**Kick-off: folding 360-degree camera quadcopter**

A camera brand that sells only online wants a small quadcopter for travellers who have never flown. The pilot flies first and chooses the view afterwards, so it records in every direction at once. We plan 100,000 a year.

What it must do:
- Take-off mass 249 g with battery, so that buyers stay in the lightest registration class.
- Hover for 24 minutes in still air. Plan on a 7.16 V pack and 42 W in hover.
- Show nothing of itself in the finished picture, and no shake from the rotors.
- Fold by hand into a pouch of 160 x 125 x 95 mm. Opened, it must hold its shape at full thrust.
- Survive a 4 g landing on one corner: 10 N upward at a motor.
- Stand on flat ground with every lens at least 10 mm clear.
- Hold its position near the ground, see obstacles ahead, and land in poor light.
- Work in dry weather from 0 to 40 °C.

It travels by parcel, and returns hurt this brand. The packed aircraft must survive a 1 m drop in its carton. Customers must be able to change the battery without tools, and a damaged blade with a small screwdriver. It charges through a standard USB-C socket and records on a microSD card of 15 x 11 x 1 mm. Both must be reachable with the aircraft closed.

The maker is a plastics moulder with its own assembly line. Its moulds don't fill walls thinner than 0.8 to 0.9 mm, depending on the plastic. Where two mould steels shut against each other on a tall step, the face must lean by at least 3 degrees.

---

**What 249 g leaves for structure**

The weight is 0.249 × 9.81 = 2.44 N, or 0.61 N a rotor. Hovering for 0.4 h at 42 W takes 16.8 Wh. Two lithium cells in series, 3.58 V and 2.36 Ah each, give 7.16 V and 16.9 Wh, with no reserve.

The cells weigh 50 g, four motors about 28 g, two wide cameras 20 g and the satellite antenna 5 g. That is 103 g before any shell, so most walls go close to the moulder's minimum: 1.0 mm in the shells, 0.9 mm in the arms.

**Keeping the aircraft out of its own picture**

A single camera on a gimbal can't see everything at once. Lenses in the roof and belly would be aligned through several plastic shells, with the battery between them. I put two 200° fisheyes back to back in one pod at the nose, on a single aluminium casting.

Everything else must lie between the planes through the two front elements. The front rotors sit high and the rear ones 32 mm lower, and the pod leans back 9° to match. The tightest place is the belly's front camera pad, about a millimetre from the lower plane. The extra 10° of view beyond each plane serves for stitching.

**Rotors and motors**

The rotors are 152.4 mm across. At 127 mm the ideal hover power would rise by 152/127 = 1.2, and the flight time would be lost. In plan the front and rear discs pass 2.6 mm apart, and their height difference separates them further.

A 1503 outrunner turns each rotor directly. I reckon on 1.6 N at 10,000 rpm for 17 N mm, against a peak of 19. Hover needs about 17 × 0.61/1.6 = 6.5 N mm, or 7.3 at the 282 g I now expect, against 9 rated. Total thrust is 6.4 N, 2.6 times the weight, or 2.3 times at 282 g.

**Four arms in a 160 mm pouch**

Each arm is about 88 mm from hinge to motor, plus 9 mm of motor cup. End to end along one side, two need 194 mm. Side by side at one height, they add about 18 mm a side and pass the 125 mm limit. With the front arms high and the rear arms low, they fold past each other on two levels: the front pair rearward by 106°, the rear pair forward by 110°.

The arms are glass-filled nylon tubes. Each bore narrows toward the motor, so its core must draw out at the root, where the hinge eye would block it. The eye is therefore a separate knuckle with a 12 mm spigot. The spigot carries the bending, and glue only holds it in.

**A hinge that stays open**

Full throttle tries to turn an arm with 17 N mm of rotor torque plus about 4 from the leaning thrust. A friction screw would loosen with wear. I use a spring of about 28 N between two face cams. The ramps rise 1.5 mm a radian, so they hold 28 × 1.5 = 42 N mm at the stop, and about 53 before they let go.

Pin, spring and cams form a riveted cartridge, so the spring never pulls on the plastic housing. The cams are sintered steel, the pin is cold-headed.

A 10 N landing puts 10 × 88 = 880 N mm on the eye. Its two journals lie 8.1 mm apart and take 109 N each. The lower one has the smaller area, 0.95 × 4.96 mm, which makes 23 MPa. A cross beam 1.6 mm thick ties the front shoulders together behind the pod.

**Legs that vanish in flight**

Fixed legs would fit the pouch, but the feet would hang about 12 mm below the lower lens's plane, in the picture. So two short legs swing down by 100°.

With the whole weight on the feet at 22 mm, the axle needs 2.44 × 22 = 54 N mm, or 61 at 282 g. A 6 mm gearmotor gives 10 N mm. Through a 20:1 worm at an estimated 37 % efficiency that makes about 75, and 120 at peak. The worm's lead angle is 4.8°, so it should hold without a brake. Landed, the legs rest past dead centre against the belly, and the load doesn't reach the gears.

**A pod that floats but can't be torn out**

Bolted down, the cameras would take the rotors' shake, which starts at 107 Hz. Four hollow silicone bellows carry the pod; I estimate 22 to 29 Hz. Such soft mounts would pull out in a dropped parcel. A 3.2 mm peg on each bracket therefore stands free in a 6.8 mm hole and catches the pod after about 1.9 mm.

The forward cameras sit 50 mm apart on a cast bridge in the pod. Two downward cameras, two infrared range finders and a lamp look through the belly.

**Battery, boards and heat**

The pack slides in from the tail between short rails with 0.25 mm of play, and two latches hold it. Two 10 A contacts a pole carry 20 A, against four motors limited to 4 A each and 1.3 A for the main board, 17.3 A in all.

The battery's protection transistors must work in parallel pairs, which aren't in the model yet. Single ones may reach about 120 °C at full throttle, and beside lithium cells that risks a fire. Pairs halve the heat, which would leave about 40 + 80/2 = 80 °C on a 40 °C day. The flight controller must also ease the throttle off before the cells pass their maker's limit; this too is still to be added.

The main board lies under the battery, which puts the USB-C and card sockets in the tail. Its processor and memory give off 3 W. Soft pads lead that to a die-cast finned plate, which also ducts the air from a 15 mm blower. A sealed body would do without vents, but it would trap this heat, and the brief asks only for dry weather.

Three motor leads and an aerial coax lie above one another in a 4.1 mm groove round each hinge eye, then run through the hollow arm. The rear leads climb the flanks in covered channels. Flat cables reach the pod with slack loops, so that it can float.

**What the moulds ask for**

At 100,000 a year the shells are moulded in PC-ABS. The frame needs two side slides for the arm slots and a rear one for the sockets. Tall shut-offs lean 3.2°. Hinge holes are drilled in line afterwards, because moulded holes from separate steels wouldn't line up closely enough. Blades and arms are glass-filled nylon. The camera carrier, bridge and heat sink are die-cast and drilled.

**Building and repairing it**

Arms, hinge cartridges, pod, main board and gear drive are built aside. The intake grilles and the arms go into the frame first, then the motor controller, satellite board and pod, then the top shell. The main board and gear drive enter from below. Every lead is connected while its board lies open, and the belly carries no wire. Legs, rear shoulder caps and blades come last, before the battery. For service the legs must be pulled off first; then four screws free the belly.

**Check against the brief**

- 249 g: missed. I estimate 282 g, mainly from walls and blades near the moulder's minimum thickness. The last 0.1 mm that the moulds allow wouldn't save 33 g: would the brand accept the next registration class?
- 24 minutes at 42 W: missed at that mass. Even at 249 g it would only just hold, with the pack run empty; at 282 g I expect about 50 W and 20 minutes. If the aircraft may weigh more, it needs 75 g of cells: they hold 25 Wh, against 57 W × 0.4 h = 23 Wh at 307 g. So thin a surplus must be confirmed by hovering at that mass.
- 7.16 V: met, 2 × 3.58 V.
- Aircraft out of the picture, no shake: to be tested, first at the belly's camera pad.
- Pouch: met, about 142 x 111 x 83 mm with the blades folded, or 89 mm high with the legs down, against 160 x 125 x 95 mm. By hand, an arm lets go at about 53/88 = 0.6 N at the motor, plus friction.
- Arms open at full thrust: met, 42 against 21 N mm.
- 10 N at one motor: to be tested. At a front arm I estimate 23 MPa in the frame and 6 mm of give at the motor. But 4 g makes 11 N at 282 g and 12 N at 307 g, so the frame must be worked out and tested for the final mass.
- Lenses 10 mm clear: missed. The lower fisheye has about 14 mm, but the flat windows of the two belly cameras have only about 9 and 6 mm. The rear feet must grow by 8 mm, which lifts these by about 0.2 × 8 = 1.6 and 0.6 × 8 = 4.8 mm and makes the folded aircraft 91 mm high. Set down with its legs up, it would then rest on the lower fisheye, so the legs must stay down except in flight, even in the pouch.
- Position, obstacles, landing in poor light: to be tested.
- 0 to 40 °C: to be tested, first at the battery's protection transistors and the cells beside them, at full throttle on the hottest day. Before that, the pairs and the throttle limit must go in, and the heat that reaches the cells be worked out: they usually bear about 60 °C, not 80.
- 1 m drop in the carton: to be tested.
- Battery without tools, blades by screwdriver: met; two finger latches free the battery, and each blade has one cross-recessed shoulder screw.
- USB-C and microSD: met, both open at the tail; the card's slot is 11.2 x 1.1 mm for a card of 11 x 1.

**Low lenses, too many grams**

The model that follows already folds with its legs down, but the taller feet, larger cells, paired transistors and throttle limit aren't in it. The cells take up about 75/50 = 1.5 times the room, so the battery's case and foam must be laid out again round them. All four hold up its release, and so does the brand's answer on weight, which has to come before the cells.

design.py (build123d, millimetres) builds the pieces and their assembly, and ends with product, the parts list, where each made piece names the folder of its shop programs. Its other words: bodies: what moves as one, the first standing still; joins: how the copies of a body hold; joints: a tree, each at 0 in the pose drawn; stops: copies that meet at the end of a range; couples: gears, screws, belts and cables; followers: pushed along until they touch; springs: their two ends; cables: drawn only; order: each copy with the way it comes from, and how far; show: about six seconds of the product at work; limbs: a latch, tab or flap that bends as part of its piece; yearly: how many are made in a year; spec: the ratings, loads, sizes and flows of such a product; drives: what moves each axis; balances: it walks, flies, swims or balances. Part 1 of 4:

FILE: design.py
"""Folding 360 degree camera quadcopter, 249 g. The nose points to -y;"left" is the aircraft's own left, +x."""
import math
from functools import cache

from build123d import *


WALL = 1.0
ARM_WALL, CASE_WALL = 0.9, 0.95  # glass-filled nylon, and the battery's case
SCREW_D, SCREW_L, PILOT, CLEAR, BOSS, HEAD_ROOM = 1.4, 4.0, 1.1, 1.6, 3.2, 3.1  # thread-forming screws
SHUT_OFF, CORNER_R = 3.2, 0.6  # the lean of an edge along which two steels of a mould shut, and the radius in the corner between two walls
HINGE_SCREW_L = 5.0  # engages two diameters

# Hull sections: y, deck, ridge (x, z), hollow of the bevel, flank top (x, z), flank foot (x, z), belly edge (x, z), keel
HULL = [
    (-57, 55.6, 20.4, 57.0, 0.1, 24.6, 54.2, 22.6, 43.0, 20.0, 39.0, 38.0),
    (-48, 60.0, 20.3, 61.9, 0.35, 27.6, 57.4, 23.2, 30.0, 20.2, 26.5, 23.5),
    (-36, 64.6, 20.2, 66.7, 0.35, 28.7, 58.9, 23.3, 19.0, 17.5, 14.0, 10.8),
    (-21, 66.9, 20.0, 69.3, 0.2, 28.9, 58.2, 23.6, 15.5, 15.0, 7.0, 6.2),
    (-6, 66.0, 19.6, 67.2, 0.1, 28.4, 56.5, 23.6, 15.0, 15.0, 5.8, 5.6),
    (10, 63.0, 19.0, 63.2, 0.0, 27.5, 54.0, 23.6, 11.6, 18.6, 5.4, 5.2),
    (22, 59.9, 18.3, 59.8, 0.0, 26.6, 51.8, 23.5, 9.2, 21.0, 4.7, 4.55),
    (36, 56.0, 17.5, 55.6, 0.0, 25.6, 49.2, 23.3, 9.0, 21.2, 4.65, 4.5),
    (62, 48.8, 14.8, 48.3, 0.0, 24.0, 44.0, 23.0, 9.0, 21.2, 4.65, 4.5),
]
HULL_PLAN = [(34, -70), (34, 32), (24.5, 44.5), (14.2, 57.4)]  # the tail's corners are cut off
SHOULDER_PLAN = [(13, -55.5), (20.5, -63.6), (36, -58.6), (38.4, -48), (38, -37), (28.6, -28.6), (22, -17), (13, -17)]
SHOULDER_RAKE = [2.6, 2.8, 2.4, 0, -0.8, -2.0, -2.0, 0]  # how far each corner lies further back underneath
SCALLOP = [(30.2, -62), (31.6, -58.2), (35.0, -55.4), (35.9, -50.4), (42, -50.4), (42, -62)]  # the cheek's corner is cut back ahead of the arm
GATE_LAND = -62.9  # a flat on the tip of each cheek
TAIL_PLAN = [(14, 18), (22.5, 25.5), (35, 28.5), (33.8, 48.5), (22, 57.5)]
TAIL_SOLE = 5.0
NOTCH_X, NOTCH_Y, NOTCH_TOP_Y = 16.9, -38.5, -30.0  # the gap between the cheeks, in which the pod hangs
NOTCH_RIM = [(-70, 53.9), (-55, 53.9), (-48, 57.2), (-36, 61.6), (-26, 62.6)]  # lower edge of its rim
FLOOR_Z, DECK_Z = 18.7, 19.7  # under and over the floor of the battery bay
SHOULDER_Z = (40.7, 53.7)  # the two seams round the front shoulders
TOP_SEAM = [(-80, SHOULDER_Z[1]), (-35, SHOULDER_Z[1]), (-26, 57.0), (-6, 55.2), (10, 52.7), (36, 47.9), (48, 45.6), (80, 45.6)]
BELLY_SEAM = [(-80, SHOULDER_Z[0]), (-29, SHOULDER_Z[0]), (-27.4, FLOOR_Z), (21, FLOOR_Z), (24, 8.1), (47, 8.1), (52, 11.7), (80, 11.7)]
LATCH_NOTCH = [(46, 48), (37, 40), (37.2, 31), (42, 28.6), (47, 24.5), (50.5, DECK_Z), (75, DECK_Z), (75, 48)]
INTAKE = [(-22, 53.5), (-14.5, 53.5), (-9.8, 46), (-11.5, 38.5), (-19, 34.5), (-22, 34.5)]
INTAKE_SCOOP = [(-21, 54.2), (-3, 53), (2.5, 43), (-3, 31), (-13, 26), (-21, 34)]
BACKING = 1.7  # the wall behind the scoop
OUTLET = [(20.0, 26), (29, 23), (29, 48), (18.2, 43.5)]  # the scoop of each top vent
BUTTON_Y, BUTTON_W, BUTTON_L, BUTTON_Z, BUTTON_ROOT = 45.0, 14.0, 6.4, 50.7, 32.5
DISH = (21.0, 10.4, 0.4)  # round the button: width, length, depth
TAIL_VENTS, VENT_Z = [(1.4, 8.8), (10.2, 17.4)], (6.3, 10.6)
TAIL_LIGHT = [(18.8, 6.5), (26.8, 6.8), (26.8, 9.4), (18.8, 10.4)]
USB_X, CARD_X, SOCKET_Y = -10.0, 7.0, 56.8
DOWN_CAMERAS, RANGE_AT, LAMP_Y = [(-8.6, 4.6), (41.4, 3.8)], (6.0, 6.4), 27.0  # cameras: y, and z of their windows
BELLY_PADS = [[(5.5, -18), (12.5, 6), (10, 13)], [(8.6, 19), (8.6, 50)]]
BELLY_FOOT, SEAM = (21.2, 50.0, 2.8), (0.25, 0.4)  # the groove along the shells' seams: width, depth

# Inside the body
ROOF_Y, ROOF_Z, ROOF_X, BAY_X, BULKHEAD_Y = (-4.0, 31.0), (43.9, 45.3), 20.5, 21.5, -24.1
ROOF_RIBS, ROOF_TAIL_X = (-3.0, 18.6), 19.8  # the ribs on which the roof stands, and its half width behind them
BEAM_Y = (-34.1, -32.5)  # the cross beam behind the pod, which ties the two front shoulders together
BAY_PLAY, RAIL_Z, RAIL_X, RAIL_RAMP, GUIDE_Z = 0.25, (23.4, 24.6), 22.95, 5.0, 40.5  # the rails that guide the battery follow its draft, and the roof's ribs guide its top
LEAD_WAY, LEAD_X, FILM = (24.5, 28.4), 21.8, 0.25  # the covered channel in which the rear motors' leads climb the flank
SHELL_SCREWS = [(23.2, -56.2, 50.5), (18.2, 16.0, 50.5)]  # x, y and the seat of the screws that draw the top shell down
BELLY_SCREWS = [(33.0, -41.6, 38.9), (28.5, 45.3, 6.3)]
BRACKET_X, BRACKET_Z, BRACKET_SCREWS = 17.0, 49.0, [(21.6, -49.6), (21.6, -44.6)]
# Inside corners that are rounded, by a place on each. Frame: tail wall, bay's flank, ribs, beam and cheek; shoulder's floor; the hinges' slots; roots of the bosses. Top shell: the two rims
FRAME_CORNERS = [[(0, 55.4, 18.3), (27.7, 51.3, 18.3), (22.6, 41.1, DECK_Z), (24.0, 17.8, 32.7), (24.0, 19.4, 32.7), (24.2, -3.8, 34.9), (26.4, BEAM_Y[1], 47.1), (34.5, -52.0, 47.9)],
                 [(23.1, BEAM_Y[0], 42.1), (24.0, -42.6, 42.1)], [(26.6, -49.4, 52.5), (26.6, -49.4, 43.2), (24.0, 42.2, 18.5), (24.0, 42.2, 9.2)],
                 [(15.1, -11.0, FLOOR_Z), (18.7, 43.0, 18.3)]]
TOP_CORNERS = [(0, -28.9, 65.1), (18.1, -53.4, 58.3), (0, 56.4, 49.3)]
BOARD = 0.8
MAIN_Z, MAIN_SCREWS, SINK_SCREWS = 12.4, [(13.4, -11.0), (17.0, 43.0)], [(15.4, 14.0), (15.4, 36.5)]
MAIN_OUTLINE = [(16.2, -21), (16.2, -0.8), (20.6, 1), (20.6, 28), (20, 34), (20, 46), (24.5, 47.5), (24.5, 51), (19.5, 55)]
BLOWER_Y, BLOWER_W, BLOWER_H, PROCESSOR_Y, MEMORY_Y, CHIP_H = -11.5, 15.0, 3.0, 21.0, 35.0, 1.1
PAD_GAP, PAD_T = 0.5, 0.75  # the thermal pads stay squeezed by 13 to 53 % where chips and casting stray by 0.15
SINK_Y, SINK_TOP, SINK_T, FIN_X, FIN_T, FIN_Z = (13.5, 50.0), MAIN_Z - CHIP_H - PAD_GAP, 1.05, (5.2, 7.9, 10.6, 13.3), 1.25, 6.8
DUCT = [(7.3, -3.8), (9.0, 3.0), (FIN_X[-1], 11.5)]  # its wall, from the blower's mouth to the outer fin
ESC_Z, ESC_SCREWS, ESC_OUTLINE = 47.7, [(11.3, -26.2), (6.0, -1.6)], [(22, -30), (22, 1.5)]
GNSS_Y, GNSS_MOUNTS, GNSS_OUTLINE = 16.5, [(12.0, 6.8), (12.0, 26.2)], [(15.2, 3.4), (15.2, 29.6)]
SWITCH, SWITCH_TRAVEL, SWITCH_GAP = (4.2, 3.2, 1.5), 0.25, 0.2
CARD_SOCKET = (12.0, 15.0, 1.5)
KEY_Z, KEY_SCREWS, KEY_OUTLINE = 47.6, [(10.0, 39.6)], [(13, 36.6), (13, 49)]
SENSOR_Z, SENSOR_SCREWS = 8.3, [(9.6, 0.5), (-9.6, 0.5), (0, 46.8)]
SENSOR_OUTLINE = [(5, -13), (5, -6), (11.8, -2), (11.8, 7), (13, 10.2), (4.2, 10.2), (4.2, 49)]
DAMPER_GAP, DAMPER_NECK, DAMPER_BELLY, DAMPER_HEAD, DAMPER_WALL = 4.0, 3.9, 7.0, 5.2, 0.5
PHASE_X, PHASE_Y = (19.4, 17.2, 15.0), {"front": -27.9, "rear": -0.6}  # the motors' pads on the controller
FEED_PADS, CELL_TABS = (4.6, -28.6), (12.6, 4.8)
COAX_AT = {"front": (17.6, 3.8), "rear": (17.6, 8.8)}
LEAD_PLUGS = {"feed": (-11.8, -17.0), "gear": (11.8, -17.0), "blower": (-12.4, -4.8)}  # keyed sockets under the main board
FLATS = {  # where the flat cables plug in, on each board; all of the main board's and the sensor board's face the belly
    "esc": {"main": (0, -12), "gnss": (0, -1.5)}, "gnss": {"esc": (0, 6.2), "key": (0, 26.4)}, "key": {"gnss": (0, 39.8)}, "sensor": {"main": (0, -1.4)},
    "main": {"upper": (17.5, PROCESSOR_Y), "lower": (-17.5, PROCESSOR_Y), "pod": (17.5, 30), "esc": (-17.5, 30), "sensor": (12.25, -5.5)},
    "lamp": {"main": (0, 1.2), "upper": (0, 10.6), "lower": (0, -4.0)}, "gauge": {"charge": (12.0, 6.0)}, "charge": {"gauge": (0, 0)}}

# Arms: hinge axis (x, y), underside of the eye, underside of the motor cup, the side to which it folds, how much higher its
# root lies, where the knuckle flares, the seam's distance and slant, the fold angle, the cam's ear, the rotor's angle, and those of its folded blades
ARMS = {
    "front": dict(hinge=(31.5, -44.6), eye_z=43.45, cup=(113.8, -77.2, 36.1), side=1, rise=0.3, flare=(10, 19), seam=20.5, slant=28, fold=106, ear=-101, rotor=50, blades=(94, -85)),
    "rear": dict(hinge=(29.0, 37.5), eye_z=9.45, cup=(105.6, 77.6, 3.9), side=-1, rise=-0.8, flare=(9.5, 14.5), seam=18.0, slant=-28, fold=110, ear=93.7, rotor=-42.5, blades=(88, -91)),
}
MOTOR_LEAN = 4  # outward
ARM_OFFSET = 3.2  # the arm runs past the motor's axis, on the side that folds against the body
ARM_ROWS = [(-78, 4.6, -2.4, 11.7), (-52, 4.35, -2.15, 10.4), (-38, 4.2, -2.0, 9.6), (-26, 4.1, -1.85, 8.9), (-19, 4.15, -1.5, 7.9), (-12, 4.5, -0.4, 6.7), (-3, 4.9, 0.4, 6.3)]  # x, half width, bottom, top
ARM_MID, SPIGOT = 3.2, 12.0  # the spigot carries the bending by its shape, and the glue only holds it in
EYE_R, EYE_H, NECK, GROOVE_R, GROOVE_Z, WINDOW_X = 5.8, 8.9, 4.2, 4.1, (2.4, 6.5), 11.5
CUP_R, CUP_H, CUP_WEB, CAP_R, MOTOR_SCREW_R = 9.0, 6.8, (2.5, 3.6), 7.5, 4.5

# Hinge, from the underside of the eye: a greased cartridge whose riveted pin keeps the spring's force off the plastics.
SLOT_R, SLOT_Z, RUB_Z, RUB_R, LUG_Z = 6.0, (-0.3, 9.1), (-0.2, 8.95), 4.0, 10.25
PIN_D, PIN_FOOT, PIN_TIP, RIVET, COLLAR_D, JOURNAL_PLAY = 2.0, -2.3, 1.6, (2.3, 0.35), 5.0, 0.04
CAM_D, CAM_Z, CAM_PLATE, EAR, CAM_BORE, FOLLOWER_D, FOLLOWER_FLATS, FOLLOWER_H = 6.0, 8.0, 1.5, 7.8, 2.08, 5.7, 5.04, 1.55
EAR_HOLE = HINGE_SCREW_L - CAM_PLATE + 0.5
LOBE_H, LOBE_R, CREST = 0.8, (1.25, 2.5), 53  # the lobes cross so far from the open stop
LOBE = [(2, 0), (21, 0.165), (45, LOBE_H)]  # half angle, and depth under the crest
SPRING_Z, SPRING_D, SPRING_WIRE, SPRING_FREE, SPRING_L = 0.9, 4.9, 0.75, 5.85, 4.55

# Motor (size 1503) and rotor, from the underside of the cup. A rotor lifts 0.65 N at 6,400 rpm, and 1.6 N with 17 N mm at 10,000
BRIDGE_Z = 11.8
BELL_R, BELL_Z, BELL_TOP, STATOR_R, STATOR_Z, SHAFT_D = 9.0, (7.5, 12.3), 13.8, 7.3, (7.8, 10.8), 1.5
ROTOR_R, PIVOT_R, HUB_R, HUB_H, BLADE_SWING = 76.2, 4.4, 2.9, 4.6, 103
BLADE_SCREW = dict(head=3.9, head_h=1.1, shoulder=2.4, shoulder_l=3.6, thread=1.6, pitch=0.35, thread_l=1.95)
# Blade sections: radius, leading edge, trailing edge, height of the leading edge, pitch angle, thickness
BLADE = [(6, 2.0, -2.0, 3.4, 18, 1.7), (10, 3.7, -4.1, 3.8, 19, 1.5), (17, 5.2, -9.1, 4.25, 17, 1.3), (24, 5.5, -10.4, 4.3, 17, 1.2), (35, 5.5, -9.7, 4.3, 15.5, 1.1),
         (48, 5.0, -8.2, 4.4, 13.5, 1.05), (61, 4.2, -6.2, 4.1, 11.5, 1.0), (71, 3.5, -4.2, 3.9, 10, 1.0), (ROTOR_R, 3.0, -2.9, 3.8, 9, 1.0)]
BLADE_NOSE, BLADE_BODY, EDGE = 0.8, 0.9, 0.5  # length and thickness of the round nose and of the tail's bevel; the trailing edge is the least land that fills

# Camera pod, in its own frame: z is the axis of the two fisheyes, which leans back
POD_AT, POD_LEAN = (0, -47.3, 45.6), 9
POD = Location(POD_AT, (-POD_LEAN, 0, 0))
STEREO_Z, STEREO_Y, BEZEL, BEZEL_T = 25.2, -24.0, (13.4, 10.8), 1.1
BEZEL_GATE = 4.3  # the gate mark on the bezel's back lies in a slot of its seat, whichever way round it goes in
SNOUT = [(STEREO_Y, 7.6, 31.6, 7.9, 25.2, 7.9, 14.2), (-17, 9.0, 32.2, 10.8, 24.0, 11.4, 14.3), (-9, 10.9, 32.7, 13.4, 23.0, 13.8, 14.4),
         (1, 12.5, 33.05, 14.1, 23.0, 14.35, 14.52), (13, 13.5, 33.2, 14.5, 23.0, 14.6, 14.66)]  # y, top corner (x, z), cheek (x, z), half widths at its root and at the waist
POD_WAIST = [(-31, -30, 3.5, -18.1), (-23, -28.8, 3.5, -16.8), (-21, -27.4, 3.5, -15.2), (-18.8, -24, 3.5, -12.2), (-17, -19.6, 4.5, -10.6), (-15, -15.8, 6, -10), (-12, -13.6, 7.5, -10.8),
             (-9, -14, 7.5, -12.4), (0, -16.9, 7.5, -15.6), (8, -19.4, 7.5, -18.1), (12, -18.3, 7.5, -16.2), (15, -17.6, 6, -13.4), (17, -19.8, 4.5, -12), (18.8, -24, 3.5, -12.4),
             (21, -27.4, 3.5, -15.2), (23, -28.8, 3.5, -16.8), (31, -30, 3.5, -18.1)]  # z, y and half width of the face, y of its corners
POD_CORNERS = [[(9.7, -17.6, 20.4)], [(0, STEREO_Y + 1.9, 30.8), (0, STEREO_Y + 1.9, -30.8)]]  # rounded inside: along the waist, and behind the two bezels
POD_EDGE = [(8.6, 40), (10.8, 25), (9.6, 22.4), (-3, 18.4), (-12.8, 12), (-16.2, 7), (-10.6, -9.5), (-7.0, -13.4), (10.2, -22), (11.4, -25), (9.4, -40)]  # rear edge of the white shell
LIGHT = [(-15.4, -14.6, 3.8), (-13.6, -16.4, 5.9), (-11.5, -17.3, 6.8), (-8, -18.3, 7), (0, -20.8, 7), (8, -23.1, 7), (12, -21.6, 7), (15, -19.4, 6.6), (17.2, -17.6, 5.4)]  # z, y of the crest, half width
RING_Z, RING_R, SKIRT_R, RING_THREAD, GLASS_R, GLASS_Z, DOME_Z = (30.8, 33.3, 34.3), 10.3, 8.7, 15.0, 8.4, 33.7, 37.9
RING_NOTCHES, RING_NOTCH_ARC, RING_NOTCH_IN, RING_NOTCH_Z, RING_NOTCH_D = 4, 36, 0.4, 33.65, 3.0  # for the tool that turns the ring
GLASS_T, EYE_LENS = 0.8, (6.8, 33.9, 36.8)  # the fisheye's front element (radius, rim, apex) stands clear of the ring, and sees 200 degrees
SENSOR_BLOCK, BARREL_D, FISHEYE_SCREW = (8.5, 0.65, 5.65), 13.0, (6.0, 3.2)  # half width and ends of the sensor's holder; x, z of its screws
STEREO_FACE, STEREO_BODY, BRIDGE_Y = STEREO_Y + 2.15, 7.0, (-10.3, -9.2)
CARRIER_Y, CARRIER_X, POD_SCREW = (-10.6, 8.85, 9.9), 13.25, (11.0, 24.6)
DAMPERS = [(-3.6, -7.5), (3.5, 8.5)]  # y, z
POD_STOP, STOP_D, STOP_BORE, STOP_TIP, STOP_HOLE = (-4.0, 7.0), 3.2, 1.5, 11.5, 6.8  # a peg of each bracket stands free in a hole of the carrier, and catches the pod in a knock
LAMP_OUTLINE, LAMP_SCREW_X = [(12.8, -4), (12.8, 4), (8, 6), (8, 13)], 10.6

# Battery
PACK_REAR, PACK_L, PACK_W, PACK_H = 65.8, 89.6, 50.8, 27.2
PACK_Z, PACK_NOSE, PACK_MOUTH, CASE_W, CASE_H, CASE_DRAFT = DECK_Z + 0.25, PACK_REAR - PACK_L, 50.0, 42.4, 23.0, 0.6
CELL, CELL_Y, GAUGE_Y, CONTACT_Z = (35.0, 60.0, 5.9), -13.5, -19.4, 36.0
GAUGE_X, HOOK_W, HOOK_T, HOOK_BARB, HOOK_PLAY, HOOK_WINDOW = 17.4, 4.6, 0.9, 0.35, 0.1, 1.3  # two hooks behind the gauge board's ends take the push of the plug
LAMPS_Z, CHARGE_Y = 32.4, 62.6  # the middle of the four charge lamps, and the face of their board
LATCH_Z, LATCH_X, LATCH_ROOT, CATCH_Y, CATCH_X = 35.6, 22.1, 48.4, 35.0, 23.15
LATCH_FLEX, LATCH_NOSE, LATCH_SWING = 3.2, 2.4, 4.2  # the free length of its leaf, its lead-in, and how far it is pressed
LATCH_TAIL = (18.1, 19.12, 53.6, 2.3)  # reaches through the case's rim and bears on the inside of the cap: x, x, y, half height
PLUG_X, PLUG_DEEP, PLUG_TONGUE = 9.0, 3.5, 1.7

GEAR_Y, GEAR_Z, LEG_L, LEG_DROP, LEG_X, LEG_R, GEAR_SWING = -26.0, 15.2, 22.0, 5.0, (18.0, 23.5), 3.3, 100
AXLE_D, AXLE_FLAT, AXLE_SEAT = 2.5, 0.85, 2.55  # the flat runs its whole length, and keys the wheel and both legs
KNURL_D, KNURL_L = 2.3, 4.0  # its ends are cross-knurled to hold the legs, and stepped down so that the crests pass the bearings and the wheel
MODULE, TEETH, WORM_D, WHEEL_W, BACKLASH = 0.4, 20, 4.8, 3.6, 0.06
WORM_Y = GEAR_Y - (MODULE * TEETH + WORM_D) / 2
WORM_Z, PIVOT, JOURNAL, DRIVE_SLOT = (-1.9, 2.2, 2.9), (1.5, -3.2), (2.96, 5.6), (1.0, 1.5)  # ends of the thread, and the shoulder; diameter and end; width and depth
BUSH, BUSH_Z = (3.0, 6.0, 3.0), GEAR_Z + WORM_Z[2] + 0.1
CASSETTE_Z, CASSETTE_SCREW, CASSETTE_PEG, GEARMOTOR, GEARMOTOR_Z = (17.6, FLOOR_Z), (12.2, -29.5), (5.6, -22.6), (6.0, 18.8), BUSH_Z + BUSH[2]


# ---------------------------------------------------------------- shapes

def soft(points, cuts):
    """A closed outline through points whose corners are rounded over the lengths in cuts (0: sharp)."""
    points = [Vector(p) for p in points]
    cuts = cuts if isinstance(cuts, (list, tuple)) else [cuts] * len(points)
    ends = []
    for k, (p, cut) in enumerate(zip(points, cuts)):
        ways = points[k - 1] - p, points[(k + 1) % len(points)] - p
        ends.append([p + w.normalized() * min(cut, 0.47 * w.length) for w in ways])
    edges = []
    for k, (p, cut) in enumerate(zip(points, cuts)):
        if cut:
            edges.append(Edge.make_bezier(ends[k][0], p, ends[k][1]))
        edges.append(Edge.make_line(ends[k][1], ends[(k + 1) % len(points)][0]))
    return Wire(edges)


def inset(points, by):
    """The corners of a polygon whose sides are moved in by so much (one number, or one for each side)."""
    count = len(points)
    by = by if isinstance(by, list) else [by] * count
    sense = math.copysign(1, sum(a[0] * b[1] - a[1] * b[0] for a, b in zip(points, points[1:] + points[:1])))
    normals = [Vector(a[1] - b[1], b[0] - a[0]).normalized() * sense for a, b in zip(points, points[1:] + points[:1])]
    out = []
    for k, p in enumerate(points):
        m, n, u, v = normals[k - 1], normals[k], by[k - 1], by[k]
        sine = m.cross(n).Z
        even = (m + n) * ((u + v) / 2 / (1 + m.dot(n)))
        odd = Vector(m.Y + n.Y, -m.X - n.X) * ((u - v) / 2 * sine / max(sine * sine, 0.3))
        out.append((p[0] + even.X + odd.X, p[1] + even.Y + odd.Y))
    return out


def both(half):
    """A half outline at x > 0, with its mirror image."""
    return list(half) + [(-x, y) for x, y in reversed(half) if x]


def fair(rows, count):
    """Rows at even steps of their first number, on curves that pass through the given ones and never overshoot."""
    rates = [[(v - u) / (b[0] - a[0]) for u, v in zip(a, b)] for a, b in zip(rows, rows[1:])]
    slopes = [rates[0], *([2 * p * q / (p + q) if p * q > 0 else 0 for p, q in zip(a, b)] for a, b in zip(rates, rates[1:])), rates[-1]]
    out = []
    for i in range(count):
        s = rows[0][0] + (rows[-1][0] - rows[0][0]) * i / (count - 1)
        k = max(j for j in range(len(rows) - 1) if rows[j][0] <= s + 1e-9)
        h = rows[k + 1][0] - rows[k][0]
        t = (s - rows[k][0]) / h
        out.append([(1 + 2 * t) * (1 - t) ** 2 * a + t * (1 - t) ** 2 * h * p + t * t * (3 - 2 * t) * b + t * t * (t - 1) * h * q
                    for a, b, p, q in zip(rows[k], rows[k + 1], slopes[k], slopes[k + 1])])
    return out


def sculpt(axis, sections, cuts, wall=0.0, ruled=False):
    """A loft along an axis through (station, polygon) sections with rounded corners; with wall, the room inside it."""
    wires = []
    for k, (at, points) in enumerate(sections):
        if wall:
            (a, before), (b, after) = sections[max(k - 1, 0)], sections[min(k + 1, len(sections) - 1)]
            depths = []
            for i in range(len(points)):
                j = (i + 1) % len(points)
                normal = Vector(points[i][1] - points[j][1], points[j][0] - points[i][0]).normalized()
                drift = (Vector(after[i]) + Vector(after[j]) - Vector(before[i]) - Vector(before[j])) / (2 * (b - a))
                depths.append(wall * math.hypot(1, drift.dot(normal)))
            points = inset(points, depths)
        wires.append(soft([lift(axis, at, p) for p in points], [c and max(c - 0.6 * wall, 0.3) for c in cuts]))
    return Solid.make_loft(wires, ruled)


def lift(axis, at, p):
    return {"x": (at, p[0], p[1]), "y": (p[0], at, p[1]), "z": (p[0], p[1], at)}[axis]


def prism(axis, points, start, end, cut=0, draft=0.0):
    """A polygon drawn out along an axis; with draft it narrows from start to end."""
    points = list(points)
    if not draft:
        return Solid.extrude(Face(soft([lift(axis, start, p) for p in points], cut)), lift(axis, end - start, (0, 0)))
    narrow = inset(points, abs(end - start) * math.tan(math.radians(draft)))
    return Solid.make_loft([soft([lift(axis, at, p) for p in ring], cut) for at, ring in ((start, points), (end, narrow))], True)


def oblong(u0, u1, v0, v1):
    return [(u0, v0), (u1, v0), (u1, v1), (u0, v1)]


def block(x0, x1, y0, y1, z0, z1):
    return Solid.make_box(abs(x1 - x0), abs(y1 - y0), abs(z1 - z0), Plane((min(x0, x1), min(y0, y1), min(z0, z1))))


def peg(axis, at, d, start, end, draft=0.0):
    """A round boss or hole along an axis, d across at its start; with draft it narrows toward its end."""
    plane = Plane(lift(axis, start, at), z_dir=lift(axis, end - start, (0, 0)))
    length = abs(end - start)
    if draft:
        return Solid.make_cone(d / 2, d / 2 - length * math.tan(math.radians(draft)), length, plane)
    return Solid.make_cylinder(d / 2, length, plane)


def pilot(at, mouth, bottom):
    """A moulded hole for a thread-forming screw."""
    return peg("z", at, PILOT + 0.05, mouth, bottom, 0.8)


def turned(profile):
    """A solid of revolution about z from (radius, z) corners."""
    return Solid.revolve(Face(Wire.make_polygon([(r, 0, z) for r, z in profile])), 360, Axis.Z)


def pair(*shapes):
    """Shapes on the left side, and their mirror images."""
    return [s for shape in shapes for s in (shape, shape.mirror(Plane.YZ))]


def under(seam):
    """All that lies below a seam of (y, z) points."""
    return prism("x", [*seam, (seam[-1][0], -30), (seam[0][0], -30)], -70, 70)


def lean(height):
    """How far a shut-off moves aside over this height."""
    return height * math.tan(math.radians(SHUT_OFF))


def polar(at, length, angle):
    return at[0] + length * math.cos(math.radians(angle)), at[1] + length * math.sin(math.radians(angle))


# ---------------------------------------------------------------- skins; with wall, the room inside them

@cache
def hull(wall=0.0):
    sections = []
    for y, deck, rx, rz, sag, sx, sz, fx, fz, bx, bz, keel in fair(HULL, 17):
        half = [(7, deck), (rx - 3.6, deck - 0.3), (rx, rz), ((rx + sx) / 2 - sag, (rz + sz) / 2 - sag), (sx, sz), (fx, fz), (bx, bz), (7, keel)]
        sections.append((y, both(half)))
    cuts = [4, 1.6, 1.5, 2.2, 1.9, 2.2, 2.6, 3.2]
    solid = sculpt("y", sections, cuts + cuts[::-1], wall) & prism("z", inset(both(HULL_PLAN), wall - 1.7), 0, 75, [0, 0, 2, 2.5, 2.5, 2, 0, 0], 2)
    into_tail = prism("x", inset([(42, 3.2), (51.8, 5.8), (51.8, 30), (70, 30), (70, 3.2)], -wall), -40, 40)
    return solid.cut(into_tail, block(-40, 40, -70, wall - 55.6, 0, 70))


@cache
def shoulder(wall=0.0):
    """The left front shoulder: widest at the top seam, with a roof and an underside that slope away from the hull."""
    cuts = [c and max(c - 0.5 * wall, 0.4) for c in (0, 1.8, 4.5, 5, 5, 5, 0, 0)]
    roof = lambda x, y: 58.9 + 0.125 * (y + 44) - 0.09 * (x - 36) - wall
    sole = lambda x, y: 38.7 + 0.25 * (x - 36) - 0.1 * (y + 44) + wall
    lower = inset([(x, y + rake) for (x, y), rake in zip(SHOULDER_PLAN, SHOULDER_RAKE)], wall + 0.7)
    solid = Solid.make_loft([soft([(x, y, sole(x, y)) for x, y in lower], cuts),
                             soft([(x, y, SHOULDER_Z[1] - 0.2) for x, y in inset(SHOULDER_PLAN, wall)], cuts),
                             soft([(x, y, roof(x, y)) for x, y in inset(SHOULDER_PLAN, wall + 0.35)], cuts)], True)
    rims = [e for f in solid.faces() if abs(f.normal_at().Z) > 0.8 for e in f.edges()]
    return solid.fillet(1.9 - wall, [e for e in rims if e.center().X > 14 + 1.5 * wall and e.center().Y < -20 - wall])


@cache
def tail(wall=0.0):
    """The low, wide tail with the rear shoulders: widest at the belly seam."""
    plan = both(TAIL_PLAN)
    cuts = [max(c - 0.5 * wall, 0.4) for c in (4, 1.8, 5.5, 3, 5)]
    foot = inset(plan, [wall * 1.15 + d for d in (3, 1.5, 1.0, 1.8, 3.0, 1.8, 1.0, 1.5, 3, 3)])
    solid = Solid.make_loft([soft([(x, y, TAIL_SOLE + 1.35 * wall) for x, y in foot], cuts + cuts[::-1]),
                             soft([(x, y, 8.6 + max(y - 48, 0) * 0.28) for x, y in inset(plan, wall)], cuts + cuts[::-1]),
                             soft([(x, y, DECK_Z - 1.4 * wall) for x, y in inset(plan, wall + 0.5)], cuts + cuts[::-1])], True)
    return solid.fillet(1.6 - wall, solid.faces().sort_by(Axis.Z)[0].edges())


@cache
def fuselage(wall=0.0):
    return hull(wall).fuse(tail(wall), *pair(shoulder(wall)))


def heading(end):
    """The way in which the left arm points, in degrees from +x, and its length."""
    arm = ARMS[end]
    dx, dy = arm["cup"][0] - arm["hinge"][0], arm["cup"][1] - arm["hinge"][1]
    length = math.hypot(dx, dy)
    return math.degrees(math.atan2(dy, dx) + arm["side"] * math.asin(ARM_OFFSET / length)), length


def hinge_frame(end, hand=1):
    """On the hinge axis under the eye, x along the arm. hand: 1 left, -1 right."""
    (x, y), way = ARMS[end]["hinge"], heading(end)[0]
    return Location((hand * x, y, ARMS[end]["eye_z"]), (0, 0, way if hand > 0 else 180 - way))


def motor_frame(end, hand=1):
    """On the motor axis under the cup, x along the arm."""
    (x, y, z), way = ARMS[end]["cup"], heading(end)[0]
    return Pos(hand * x, y, z) * Rot(0, hand * MOTOR_LEAN, 0) * Rot(0, 0, way if hand > 0 else 180 - way)


def arm_outline(y, half, bottom, top):
    """Six corners: a flat top and bottom, and flanks that lean in from the parting line."""
    up, down = half - 0.09 * (top - ARM_MID), half - 0.07 * (ARM_MID - bottom)
    return [(y + half, ARM_MID), (y + up, top), (y - up, top), (y - half, ARM_MID), (y - down, bottom), (y + down, bottom)]


ARM_CUTS = [0, 3.4, 3.4, 0, 3.4, 3.4]


def arm_rows(end):
    rise = lambda x: ARMS[end]["rise"] * min(max((-x - 12) / 45, 0), 1)
    return [(x, half, bottom + rise(x), top + rise(x)) for x, half, bottom, top in ARM_ROWS]


@cache
def arm_skin(end):
    return sculpt("x", [(x, arm_outline(ARMS[end]["side"] * ARM_OFFSET, *row)) for x, *row in fair(arm_rows(end), 13)], ARM_CUTS)


@cache
def arm_bore(end, less=0.0):
    """The room in the arm, which narrows all the way to the motor so that its core draws out at the root."""
    rows, sections, last = arm_rows(end), [], None
    for x, half, bottom, top in (rows[0], *rows[3:6], (-8.5, 4.5, 1.0, 6.45), (-5, 4.5, 1.0, 6.4)):
        size = [half - ARM_WALL, bottom + ARM_WALL, top - ARM_WALL]
        if last:
            step = (x - last[0]) * 0.0095
            size = [min(size[0], last[1] - step), max(size[1], last[2] + step), min(size[2], last[3] - step)]
        last = (x, *size)
        sections.append((x, arm_outline(ARMS[end]["side"] * ARM_OFFSET, size[0] - less, size[1] + less, size[2] - less)))
    return sculpt("x", sections, [c and c - 0.7 for c in ARM_CUTS], ruled=True)


def past_seam(end, further=0.0):
    """All that lies beyond the slanted seam between knuckle and arm, in the hinge's frame."""
    return Pos(ARMS[end]["seam"] + further, 0, 3) * Rot(0, -ARMS[end]["slant"], 0) * block(0, 150, -30, 30, -90, 90)


@cache
def knuckle_sections(end):
    """From the neck at the eye to the section of the arm."""
    start, stop = ARMS[end]["flare"]
    to_hinge, rows, sections = hinge_frame(end).inverse() * motor_frame(end), arm_rows(end), []
    neck = [(NECK, EYE_H / 2), (NECK - 0.2, EYE_H - 0.15), (0.2 - NECK, EYE_H - 0.15), (-NECK, EYE_H / 2), (0.2 - NECK, 0.15), (NECK - 0.2, 0.15)]
    for k in range(15):
        x = 1 + 2 * k
        along = x - heading(end)[1]
        row = [a + (b - a) * (along - rows[0][0]) / (rows[1][0] - rows[0][0]) for a, b in zip(rows[0][1:], rows[1][1:])]
        corners = [(to_hinge * Pos(along, *p)).position for p in arm_outline(ARMS[end]["side"] * ARM_OFFSET, *row)]
        t = min(max((x - start) / (stop - start), 0), 1)
        t = t * t * (3 - 2 * t)
        sections.append((x, [(p[0] + (q.Y - p[0]) * t, p[1] + (q.Z - p[1]) * t) for p, q in zip(neck, corners)], t))
    return sections


@cache
def knuckle_skin(end):
    return Solid.make_loft([soft([(x, *p) for p in points], [c and 1.2 + (c - 1.2) * t for c in ARM_CUTS]) for x, points, t in knuckle_sections(end)])


@cache
def blade_skin():
    """The blade of a rotor that turns anticlockwise, along x from its pivot: a cambered aerofoil with a round nose and a bevelled tail."""
    wires = []
    for r, lead, trail, high, pitch, thick in fair(BLADE, 21):
        nose, middle, end = blade_section(r, lead, trail, high, pitch)
        up = lambda t, half: nose * (1 - t) ** 2 + middle * (2 * t * (1 - t)) + end * t ** 2 + Vector(0, 0, half)
        t, half = BLADE_NOSE / (lead - trail), BLADE_BODY / 2
        edges = [Edge.make_spline([up(t, -half), up(t / 4, -0.66 * half), nose, up(t / 4, 0.66 * half), up(t, half)]), Edge.make_line(up(1, EDGE / 2), up(1, -EDGE / 2))]
        for way in (1, -1):
            edges += [Edge.make_spline([up(t, way * half), up(0.42, way * thick / 2), up(1 - t, way * half)]), Edge.make_line(up(1 - t, way * half), up(1, way * EDGE / 2))]
        wires.append(Wire(edges))
    return Solid.make_loft(wires)


def blade_section(r, lead, trail, high, pitch):
    """The camber line's leading edge, control point and trailing edge."""
    chord, x = lead - trail, r - PIVOT_R
    drop = chord * math.tan(math.radians(pitch))
    return Vector(x, lead, high), Vector(x, lead - 0.35 * chord, high - 0.35 * drop + 0.08 * chord), Vector(x, trail, high - drop)


@cache
def pod_hollow(wall=0.0):
    """The air in front of the pod's waist."""
    sections = [(z, both([(half, y), (21, y + (corner - y) * (21 - half) / (14.3 - half)), (21, -45)])) for z, y, half, corner in fair(POD_WAIST, 47)]
    return sculpt("z", sections, [3, 0, 0, 0, 0, 3], -wall)


@cache
def pod_skin(wall=0.0):
    """Two snouts for the forward cameras, with a hollow waist between them."""
    sections = []
    for y, tx, tz, cx, cz, root, waist in fair(SNOUT, 9):
        quarter = [(tx, tz), (cx, cz), (root, 17.5), (waist, 11)]
        sections.append((y, both(quarter + [(x, -z) for x, z in quarter[::-1]])))
    body = sculpt("y", sections, [4.8, 3, 2.5, 3, 3, 2.5, 3, 4.8] * 2, wall).cut(pod_hollow(wall))
    return body.cut(block(-20, 20, -30, STEREO_Y + 1.9 * wall, -40, 40)) if wall else body


# ---------------------------------------------------------------- shells

def mirrored(points):
    """Places on the left side, and the same on the right."""
    return [(hand * p[0], *p[1:]) for p in points for hand in (1, -1)]


def edges_near(piece, places):
    """The edges whose middles lie nearest to places on the left side, and to the same on the right."""
    middles = [(edge @ 0.5, edge) for edge in piece.edges()]
    return [min(middles, key=lambda middle: (middle[0] - Vector(p)).length)[1] for p in dict.fromkeys(mirrored(places))]


def notch(wider=0.0):
    """The pod's gap in the top shell, above the lower edge of its rim."""
    plan = inset(oblong(-NOTCH_X, NOTCH_X, -80, NOTCH_TOP_Y), -wider)
    gap = prism("z", plan, 53, 75, [0, 0, 3 + wider, 3 + wider], 0.6 if wider > 0.6 else -0.6)
    return gap.cut(under(NOTCH_RIM)) if wider else gap


def outlet_floor(y):
    return 51.2 - 0.18 * (y - OUTLET[0][1])


def outlet(wall=0.0):
    """The scoop of the left top vent; with wall, the floor and ends round it, while its inner side stays open."""
    rings = [soft([(x, y, outlet_floor(y) - wall + high) for x, y in inset(OUTLET, [spread - wall, 0, spread - wall, 0.06 + lean(3.6) * spread + 0.1 * bool(wall)])], 1.4)
             for high, spread in ((0, 1.0), (9, -1.5))]
    return Solid.make_loft(rings, True)


def seam_groove(seam):
    """The shadow line along a shell's lower edge."""
    band = prism("x", [(y, z + SEAM[0]) for y, z in seam] + [(y, z - 1) for y, z in seam[::-1]], -70, 70)
    return band.cut(fuselage(SEAM[1]))


def cap_outline(play=0.0):
    return inset(both([(14.4, PACK_Z + PACK_H), (22.7, 43.6), (22.2, PACK_Z)]), -play)


CAP_CUTS = [1, 1.5, 4.5, 4.5, 1.5, 1]


def cap_room():
    return prism("y", cap_outline(0.25), PACK_MOUTH - 0.5, 70, CAP_CUTS)


def dish(wall=0.0):
    """The hollow round the power button; with wall, what backs it."""
    wide, long, deep = DISH
    (y0, z0), (y1, z1) = HULL[-2][:2], HULL[-1][:2]
    deck = Plane((0, BUTTON_Y, z0 + (z1 - z0) * (BUTTON_Y - y0) / (y1 - y0)), (1, 0, 0), (0, z0 - z1, y1 - y0))
    with BuildPart() as hollow:
        for high, more in ((0.5, 1), (-deep, -1.6)):
            with BuildSketch(deck.offset(high - wall)):
                SlotOverall(wide + 2.4 * more, long + 1.4 * more)
        loft(ruled=True)
    return hollow.part


@cache
def make_top_shell():
    with BuildPart() as room:
        add(fuselage(WALL))
        add([notch(WALL + 0.25), *pair(outlet(WALL)), dish(WALL)], mode=Mode.SUBTRACT)
        add([peg("z", (x, y), BOSS + 0.6, 70, z + 1, 1) for x, y, z in mirrored(SHELL_SCREWS)], mode=Mode.SUBTRACT)
        add([peg("z", p, BOSS + 0.4, 60, KEY_Z + BOARD, 1) for p in mirrored(KEY_SCREWS)], mode=Mode.SUBTRACT)
        add(peg("z", (0, BUTTON_ROOT), BOSS + 0.3, 60, BUTTON_Z + WALL, 1), mode=Mode.SUBTRACT)
    with BuildPart() as shell:
        add(fuselage().cut(under(TOP_SEAM)))
        add([room.part, seam_groove(TOP_SEAM)], mode=Mode.SUBTRACT)
        add([peg("z", (x, y), BOSS, 56, z + 1, 1) & block(-40, 40, -70, 70, 0, 54.5) for x, y, z in mirrored(SHELL_SCREWS)])
        add([peg("z", p, BOSS + 0.1, 52, KEY_Z + BOARD, 1) for p in mirrored(KEY_SCREWS)])
        add([notch(), *pair(outlet()), cap_room(), dish()], mode=Mode.SUBTRACT)
        with BuildSketch(Plane.XY.offset(51)):
            with Locations((0, BUTTON_Y)):
                SlotOverall(BUTTON_W + 0.4, BUTTON_L + 0.4)
        extrude(amount=8, mode=Mode.SUBTRACT)
        add([peg("z", (x, y), PILOT, z, z + 5.2) for x, y, z in mirrored(SHELL_SCREWS)], mode=Mode.SUBTRACT)
        add([peg("z", p, PILOT, KEY_Z, KEY_Z + 5.2) for p in mirrored(KEY_SCREWS)], mode=Mode.SUBTRACT)
        add(peg("z", (0, BUTTON_ROOT), 1.4, BUTTON_Z, BUTTON_Z + 4), mode=Mode.SUBTRACT)
        fillet(edges_near(shell, TOP_CORNERS), WALL / 2)
    return shell.part


def slot_plan(end):
    """The room in which the left arm swings: its two straight sides are the stops."""
    arm, way = ARMS[end], heading(end)[0]
    (x, y), side = arm["hinge"], arm["side"]
    on_face = lambda angle, hand, along: polar(polar((x, y), NECK + 0.02, angle + 90 * hand), along, angle)
    opened, folded = way, way + side * arm["fold"]
    start = (SLOT_R - (NECK + 0.02) * math.cos(math.radians(way))) / abs(math.sin(math.radians(way)))
    far = polar(on_face(folded, side, 18), 0.75, folded + 90 * side)
    return [on_face(opened, -side, 16), on_face(opened, -side, start), (x - SLOT_R, y - side * (SLOT_R - 0.1)), (x - SLOT_R, y + side * (SLOT_R + 0.4)),
            on_face(folded, side, SLOT_R + 1.2), on_face(folded, side, 10), far, (x + 16, far[1] + side)]

def slot(end, wall=0.0):
    """The slot, which opens toward the side slide; with wall, the housing round it."""
    arm = ARMS[end]
    (x, y), z = arm["hinge"], arm["eye_z"]
    cuts = [0, 0, 4.5 + wall / 2, 1.0, 0, 0, 0, 0]
    if wall:
        low, high, more = (SHOULDER_Z[0] - 1, SHOULDER_Z[1], [0.5] * 8) if end == "front" else (DECK_Z, 7, [0.2, 0.3, 0.5, 0.5, 0.5, 0.2, 0.2, 0.2])
        return prism("z", inset(slot_plan(end), [-wall - m for m in more]), low, high, cuts, 0.7)
    flare = [(x - 8, z + SLOT_Z[0] + 0.06), (x + 18, z + SLOT_Z[0] - 0.19), (x + 18, z + SLOT_Z[1] + 0.15), (x - 8, z + SLOT_Z[1] - 0.1)]
    room = prism("y", flare, y - 30, y + 30)
    if end == "front":  # the folded arm's underside dips here
        room += prism("x", [(y + 9, z), (y + 15.5, z - 2), (y + 20, z - 2), (y + 20, z)], x - 8, x + 18)
    return prism("z", slot_plan(end), z - 3, z + 12, cuts) & room


def scallop(wall=0.0):
    """Ahead of the left front slot; with wall, what backs it."""
    cuts, z = [0, 1.2, 2.2, 0, 0, 0], ARMS["front"]["eye_z"]
    if wall:
        return prism("z", inset(SCALLOP, -wall - 0.2), SHOULDER_Z[0] - 1, SHOULDER_Z[1], cuts, 0.6)
    flare = [(30, z + 0.2), (42, z - 1.0), (42, z + SLOT_Z[1] + 0.1), (30, z + SLOT_Z[1] - 0.6)]
    return prism("z", SCALLOP, z - 2, z + 12, cuts) & prism("y", flare, -63, -49)


def cable_port(end):
    """Where the arm's wires pass the wall of its slot."""
    arm = ARMS[end]
    (x, y), z, side = arm["hinge"], arm["eye_z"], arm["side"]
    return prism("x", oblong(y + side * 2.2, y + side * 6.1, z + GROOVE_Z[0] - 0.5, z + GROOVE_Z[1] + 0.5), x - SLOT_R + 1, x - SLOT_R - 1.7, 0.6)


def ear_at(end):
    return polar(ARMS[end]["hinge"], EAR, ARMS[end]["ear"])


def latch_notch():
    return prism("x", LATCH_NOTCH, -40, 40, [0, 3, 3, 2, 2, 0, 0, 0]).cut(block(-40, 40, 30, 80, 0, DECK_Z + 0.01))


def case_taper(y):
    """How much the battery's draft has taken off each side at y."""
    return (PACK_MOUTH - y) * math.tan(math.radians(CASE_DRAFT))


def rail_x(y):
    return CASE_W / 2 - case_taper(y) + BAY_PLAY


def bay_window(wall=0.0):
    """The opening in the floor through which the underside of the roof is moulded; its sides are the faces of the roof's ribs."""
    low, step = FLOOR_Z - 0.5, ROOF_RIBS[1] + 0.8
    at_roof = [*((rail_x(y) - lean(ROOF_Z[0] - GUIDE_Z), y) for y in (ROOF_Y[0], step)), (ROOF_TAIL_X + 0.1, step), (ROOF_TAIL_X + 0.1, ROOF_Y[1])]
    return prism("z", inset(both(at_roof), -lean(ROOF_Z[0] - low)), low, ROOF_Z[0] + wall, 0, SHUT_OFF)


def side_rails():
    """One at the bulkhead, and one with a ramp at the bay's mouth."""
    front, rear = BULKHEAD_Y - 0.5, ROOF_Y[1] + 0.4
    plan = [(rail_x(front) - 0.03, front), (26, front), (26, rear + 6), (rail_x(rear) + 2.2, rear + 6), (rail_x(rear) - 0.03, rear)]
    return prism("z", plan, DECK_Z - 0.5, RAIL_Z[1], 0, 0.55).cut(block(0, 30, ROOF_RIBS[0], LEAD_WAY[1] + 0.3, 0, 30)).solids()


def rail_core():
    """It hollows the left front rail from below."""
    y0, y1 = BULKHEAD_Y + 0.6, ROOF_Y[0] - 2.8
    return prism("z", oblong(rail_x(y0) - 0.5, RAIL_X, y0, y1), FLOOR_Z - 1, RAIL_Z[0], 0, SHUT_OFF)


def runners():
    """Ramped ribs under and over the battery, and the stop for its nose."""
    under_case, over_case = lambda y: (y, PACK_Z + case_taper(y) - 0.1), lambda y: (y, PACK_Z + CASE_H - case_taper(y) + BAY_PLAY)
    (y0, y1), stop = ROOF_Y, PACK_NOSE - 0.1
    front = [(BULKHEAD_Y - 0.6, DECK_Z), (y0 - 1.6, DECK_Z), under_case(y0 - 1.6 - RAIL_RAMP), under_case(stop + 0.06), (stop, 25), (BULKHEAD_Y - 0.6, 25.3)]
    rear = [(y1 + 1.8, DECK_Z - 0.3), (PACK_MOUTH, DECK_Z - 0.3), under_case(PACK_MOUTH - RAIL_RAMP), under_case(y1 + 1.8)]
    top = [(y0 + 0.4, ROOF_Z[0] + 0.3), over_case(y0 + 0.4), over_case(y1 - RAIL_RAMP), (y1 - 0.4, ROOF_Z[0]), (y1 - 0.4, ROOF_Z[0] + 0.3)]
    return [prism("x", front, 15.2, 16.4), prism("x", rear, 13.2, 14.4), prism("x", top, 15.2, 16.4)]


def wheel_notch():
    return block(-2.2, 2.2, BULKHEAD_Y - 2, -22.5, FLOOR_Z - 1, 20.4)


def socket_mouths():
    """USB-C receptacle 8.94 x 3.26 and the microSD socket, with their finger recesses."""
    top = MAIN_Z + BOARD
    usb, card = oblong(USB_X - 4.65, USB_X + 4.65, top - 0.15, top + 3.45), inset(oblong(CARD_X - CARD_SOCKET[0] / 2, CARD_X + CARD_SOCKET[0] / 2, top, top + CARD_SOCKET[2]), -0.15)
    dishes = [prism("y", inset(mouth, more), SOCKET_Y + 0.9, SOCKET_Y, 2.4, 40) for mouth, more in ((usb, [-1.1, -2, -1.6, -2]), (card, [-1.05, -1.5, -2.2, -1.5]))]
    return [prism("y", usb, 60, 54, 1.7), prism("y", card, 60, 54, 0.2), *dishes]


def flank(y, z):
    """The x of the left side, round the intake."""
    return 23.6 + (z - 15) * 0.1165 - 0.006 * y


def intake_scoop():
    """The shallow dish that leads to the left intake."""
    return Solid.make_loft([soft([(flank(y, z) + out, y, z) for y, z in inset(INTAKE_SCOOP, less)], 5 - less / 2) for out, less in ((1.5, -0.5), (0.25, 0), (-0.45, 3.2))], True)


@cache
def make_frame(drilled=True):
    """The hinges' holes are drilled and reamed in line."""
    with BuildPart() as room:
        add(fuselage(WALL))
        add(pair(block(20, 32, -23, 4, DECK_Z - 0.4, 60).cut(hull(BACKING))), mode=Mode.SUBTRACT)
        add(pair(block(17, 32, 4, 51, DECK_Z - 0.4, 60).cut(hull(WALL + 0.2))), mode=Mode.SUBTRACT)  # the flanks of the bay
        add([*pair(slot("front", WALL), slot("rear", WALL), scallop(WALL)), prism("z", oblong(-18.2, 18.2, SOCKET_Y - 1.45, 62), FLOOR_Z + 0.3, 9, 0, 0.6)], mode=Mode.SUBTRACT)
        add([block(-40, 40, BULKHEAD_Y - 1, 60, FLOOR_Z, DECK_Z), *pair(block(16.5, 40, -29, -20, FLOOR_Z, DECK_Z + 0.35))], mode=Mode.SUBTRACT)
        add([block(-40, 40, BULKHEAD_Y - 1, ROOF_Y[0] - 0.7, FLOOR_Z, DECK_Z + 0.35), *pair(block(ROOF_X, 40, -10, 24, FLOOR_Z, DECK_Z + 0.35)), block(-40, 40, ROOF_Y[1] + 0.7, 60, FLOOR_Z - 0.4, DECK_Z - 0.1)], mode=Mode.SUBTRACT)
        add(pair(block(19.8, 45, -70, BEAM_Y[1] - 0.4, SHOULDER_Z[0] - 1, SHOULDER_Z[0] + 1.35)), mode=Mode.SUBTRACT)
        bulkhead = prism("z", oblong(-35, 35, BULKHEAD_Y - 1.85, BULKHEAD_Y), FLOOR_Z, ESC_Z - 1.2, 0, 0.55)
        ribs = [prism("z", oblong(ROOF_X - 1, 35, y - 0.93, y + 0.93), FLOOR_Z, ROOF_Z[1], 0, 0.55) for y in ROOF_RIBS]
        catch = prism("z", oblong(CATCH_X - 0.2, 35, CATCH_Y - 0.2, CATCH_Y + 1.2), FLOOR_Z, LATCH_Z + 4, 0, 0.6)
        ribs += [prism("z", oblong(LEAD_X, 35, y, y + 1.8), FLOOR_Z, ROOF_Z[0] - 1.5, 0, 0.55) for y in (LEAD_WAY[0] - 1.8, LEAD_WAY[1])]
        ribs += side_rails()
        beam = prism("z", oblong(-40, 40, *BEAM_Y), SHOULDER_Z[0] - 0.2, SHOULDER_Z[1] - 0.2, 0, 0.55)
        corner = prism("z", oblong(BAY_X, 25.3, 20, 28.2), FLOOR_Z + 0.3, 7, 0, 0.6)  # where the flank meets the tail
        add([bulkhead, beam, *pair(*ribs, catch, corner, prism("z", oblong(31.4, 36, 44, 50), DECK_Z, 7, 0, 0.6))], mode=Mode.SUBTRACT)
        add(pair(peg("z", ear_at("front"), BOSS + 0.4, SHOULDER_Z[0], SHOULDER_Z[1], 1), peg("z", ear_at("rear"), BOSS + 0.5, DECK_Z, 7, 1)), mode=Mode.SUBTRACT)
    with BuildPart() as frame:
        add((fuselage() & under(TOP_SEAM)).cut(under(BELLY_SEAM)))
        add([room.part, seam_groove(BELLY_SEAM)], mode=Mode.SUBTRACT)
        add([block(-NOTCH_X, NOTCH_X, -80, NOTCH_Y, 0, 80), block(-40, 40, -80, GATE_LAND, 0, 80), latch_notch(), bay_window(), *pair(rail_core())], mode=Mode.SUBTRACT)
        # the roof of the bay, with seats for the boards and the top shell
        with BuildSketch(Plane.XY.offset(ROOF_Z[0])):
            step = ROOF_RIBS[1] + 0.5
            Polygon(*both([(ROOF_X, ROOF_Y[0] + 0.15), (ROOF_X, step), (ROOF_TAIL_X, step), (ROOF_TAIL_X, ROOF_Y[1] - 0.15)]), align=None)
            with Locations((0, GNSS_Y)):
                RectangleRounded(16, 22, 3, mode=Mode.SUBTRACT)
            with Locations(*mirrored(GNSS_MOUNTS)):
                Circle(DAMPER_NECK / 2 + 0.05, mode=Mode.SUBTRACT)
        extrude(amount=ROOF_Z[1] - ROOF_Z[0])
        starts = SHOULDER_Z[0], ROOF_Z[0]
        add(pair(*(peg("z", (x, y), 5.4, low, z + 1, 1) for (x, y, z), low in zip(SHELL_SCREWS, starts))))
        add(pair(*(peg("z", p, BOSS + 0.2, SHOULDER_Z[0], BRACKET_Z, 1) for p in BRACKET_SCREWS)))
        add(pair(peg("z", ESC_SCREWS[0], BOSS + 0.9, FLOOR_Z, ESC_Z, 0.9), peg("z", ESC_SCREWS[1], BOSS, ROOF_Z[0], ESC_Z, 1)))
        add(pair(*(peg("z", p, BOSS + 0.2, FLOOR_Z + 0.4, MAIN_Z + BOARD, 1) for p in MAIN_SCREWS)))
        add(pair(*(peg("z", (x, y), BOSS, z + 3, z + 0.9, 1) for x, y, z in BELLY_SCREWS)))
        x, y = ARMS["rear"]["hinge"]
        add(pair(peg("z", (x, y), 4.2, 8.8, 6.6, 1), prism("z", oblong(x - SLOT_R - 1.2, x + 2.6, y - 4, y + 4), 8.8, 7.3, 1.5, 1)))  # these hold the foot of the hinge's pin
        add(pair(*runners()))
        x, y = CASSETTE_SCREW
        add(pair(peg("z", (x, y), BOSS + 0.3, FLOOR_Z, FLOOR_Z + 4.6, 1), prism("z", oblong(x - 1.3, x + 0.9, y, ESC_SCREWS[0][1]), FLOOR_Z, FLOOR_Z + 4.4, 0, 1)))
        # openings
        add(pair(slot("front"), slot("rear"), cable_port("front"), cable_port("rear")), mode=Mode.SUBTRACT)
        add(pair(scallop()), mode=Mode.SUBTRACT)
        add(pair(prism("y", [(24.6, DECK_Z + 0.01), (37, DECK_Z - 0.11), (37, DECK_Z + 0.01)], 20, 58).cut(hull(-0.2))), mode=Mode.SUBTRACT)  # draft for the side slides
        add(pair(prism("x", INTAKE, 22.5, 32, 2.5), intake_scoop()), mode=Mode.SUBTRACT)
        add(socket_mouths(), mode=Mode.SUBTRACT)
        add([prism("y", both([(PLUG_X + 0.2, 32.5), (PLUG_X + 0.5, 50)]), BULKHEAD_Y - 2.6, BULKHEAD_Y + 0.5), wheel_notch()], mode=Mode.SUBTRACT)
        y = BULKHEAD_Y - PLUG_DEEP / 2
        add(pair(prism("z", oblong(PLUG_X - 1, PLUG_X + 2, y - PLUG_TONGUE / 2, y + PLUG_TONGUE / 2), FLOOR_Z, CONTACT_Z + 3, 0, 0.55)))  # the battery plug's tongues
        with BuildSketch(Plane.XY.offset(FLOOR_Z - 1)):
            with Locations((0, -13.5), (0, 44)):
                with GridLocations(5, 1, 4, 1):
                    SlotOverall(13, 3, rotation=90)
            with Locations(*mirrored([CASSETTE_PEG])):
                Circle(0.8)
        extrude(amount=3, mode=Mode.SUBTRACT)
        # holes
        add(pair(*(peg("z", p, DAMPER_HEAD + 0.5, ROOF_Z[0], ROOF_Z[1] - WALL) for p in GNSS_MOUNTS)), mode=Mode.SUBTRACT)
        for (x, y, z), low in zip(SHELL_SCREWS, starts):
            add(pair(peg("z", (x, y), HEAD_ROOM + 0.3, low, z, 0.8), peg("z", (x, y), CLEAR, z - 1, z + 2)), mode=Mode.SUBTRACT)
        for end, arm in ARMS.items():
            z = arm["eye_z"]
            if drilled:
                add(pair(peg("z", arm["hinge"], PIN_D + 0.05, z - 4, z + 1), peg("z", arm["hinge"], CAM_D, z + 5, z + LUG_Z + 0.5)), mode=Mode.SUBTRACT)
            if drilled or end == "front":
                add(pair(pilot(ear_at(end), z + LUG_Z, z + LUG_Z - EAR_HOLE) if end == "front" else peg("z", ear_at(end), PILOT, z + LUG_Z - EAR_HOLE, z + LUG_Z)), mode=Mode.SUBTRACT)
        add(pair(*(pilot((x, y), z + 0.9, z + 4.5) for x, y, z in BELLY_SCREWS)), mode=Mode.SUBTRACT)
        add(pair(*(pilot(p, BRACKET_Z, BRACKET_Z - 3.5) for p in BRACKET_SCREWS), *(pilot(p, ESC_Z, ROOF_Z[0]) for p in ESC_SCREWS)), mode=Mode.SUBTRACT)
        add(pair(*(pilot(p, MAIN_Z + BOARD, MAIN_Z + 4.5) for p in MAIN_SCREWS), pilot(CASSETTE_SCREW, FLOOR_Z, FLOOR_Z + 3.5)), mode=Mode.SUBTRACT)
        for places in FRAME_CORNERS:
            fillet(edges_near(frame, places), CORNER_R)
    return frame.part


def leg_recess(wall=0.0):
    """Where the left leg lies. The slanted front is the stop that takes the landing, past dead centre."""
    touch = polar((GEAR_Y, GEAR_Z), LEG_R + 0.03, 270 - GEAR_SWING)
    profile = [(GEAR_Y + LEG_L + 1.0, 0), (GEAR_Y + LEG_L + 0.7, GEAR_Z - 3), (GEAR_Y + LEG_L - 1.2, FLOOR_Z + 0.01), (GEAR_Y - 1.9, FLOOR_Z + 0.01), (touch[0] - 0.2, touch[1] + 1.0),
               (touch[0] - 0.3, touch[1] - 0.5), polar(touch, 2.6, -GEAR_SWING), polar(touch, 20, -GEAR_SWING)]
    low = LEG_X[0] - 0.2 - wall
    return prism("x", inset(profile, -wall), 10, 30) & prism("y", [(low - 0.2, -5), (low + 0.05, 22), (32, 22), (32, -5)] if not wall else [(low - 0.25, -5), (low + 0.1, 22), (32, 22), (32, -5)], -50, 10)


def axle_slot():
    """The belly goes on past the axle."""
    r, high, end = AXLE_D / 2 + 0.3, 8, LEG_X[0] + 1
    with BuildSketch(Plane.YZ) as sketch:
        with Locations((GEAR_Y, GEAR_Z)):
            Circle(r)
            Polygon((-r, 0), (r, 0), (r + lean(high), high), (-r - lean(high), high), align=None)
    return Solid.extrude(Pos(-end, 0, 0) * sketch.sketch.face(), (2 * end, 0, 0))


def belly_pad(k, wall=0.0):
    z = DOWN_CAMERAS[k][1]
    return prism("z", inset(both(BELLY_PADS[k]), wall * 1.4 - 3), z + 3.5 + wall, z + wall * 1.4, 7 - wall, 45)


def tail_openings():
    return [*pair(*(prism("y", oblong(*vent, *VENT_Z), 60, 52, 0.7) for vent in TAIL_VENTS)), *pair(prism("y", inset(TAIL_LIGHT, -0.05), 60, 48.6, 0.8))]


def belly_windows(play):
    """The outlines of the two camera windows, the two infrared windows and the lamp, each with its height."""
    with BuildSketch() as front:
        with Locations((0, DOWN_CAMERAS[0][0])):
            Circle(5.5 + play)
        with Locations(*mirrored([RANGE_AT])):
            Circle(3.5 + play)
    with BuildSketch() as rear:
        with Locations((0, DOWN_CAMERAS[1][0])):
            Circle(5.5 + play)
        with Locations((0, LAMP_Y)):
            SlotOverall(10.4 + 2 * play, 6.6 + 2 * play)
    return [(f, z) for sketch, (y, z) in zip((front, rear), DOWN_CAMERAS) for f in sketch.sketch.faces()]
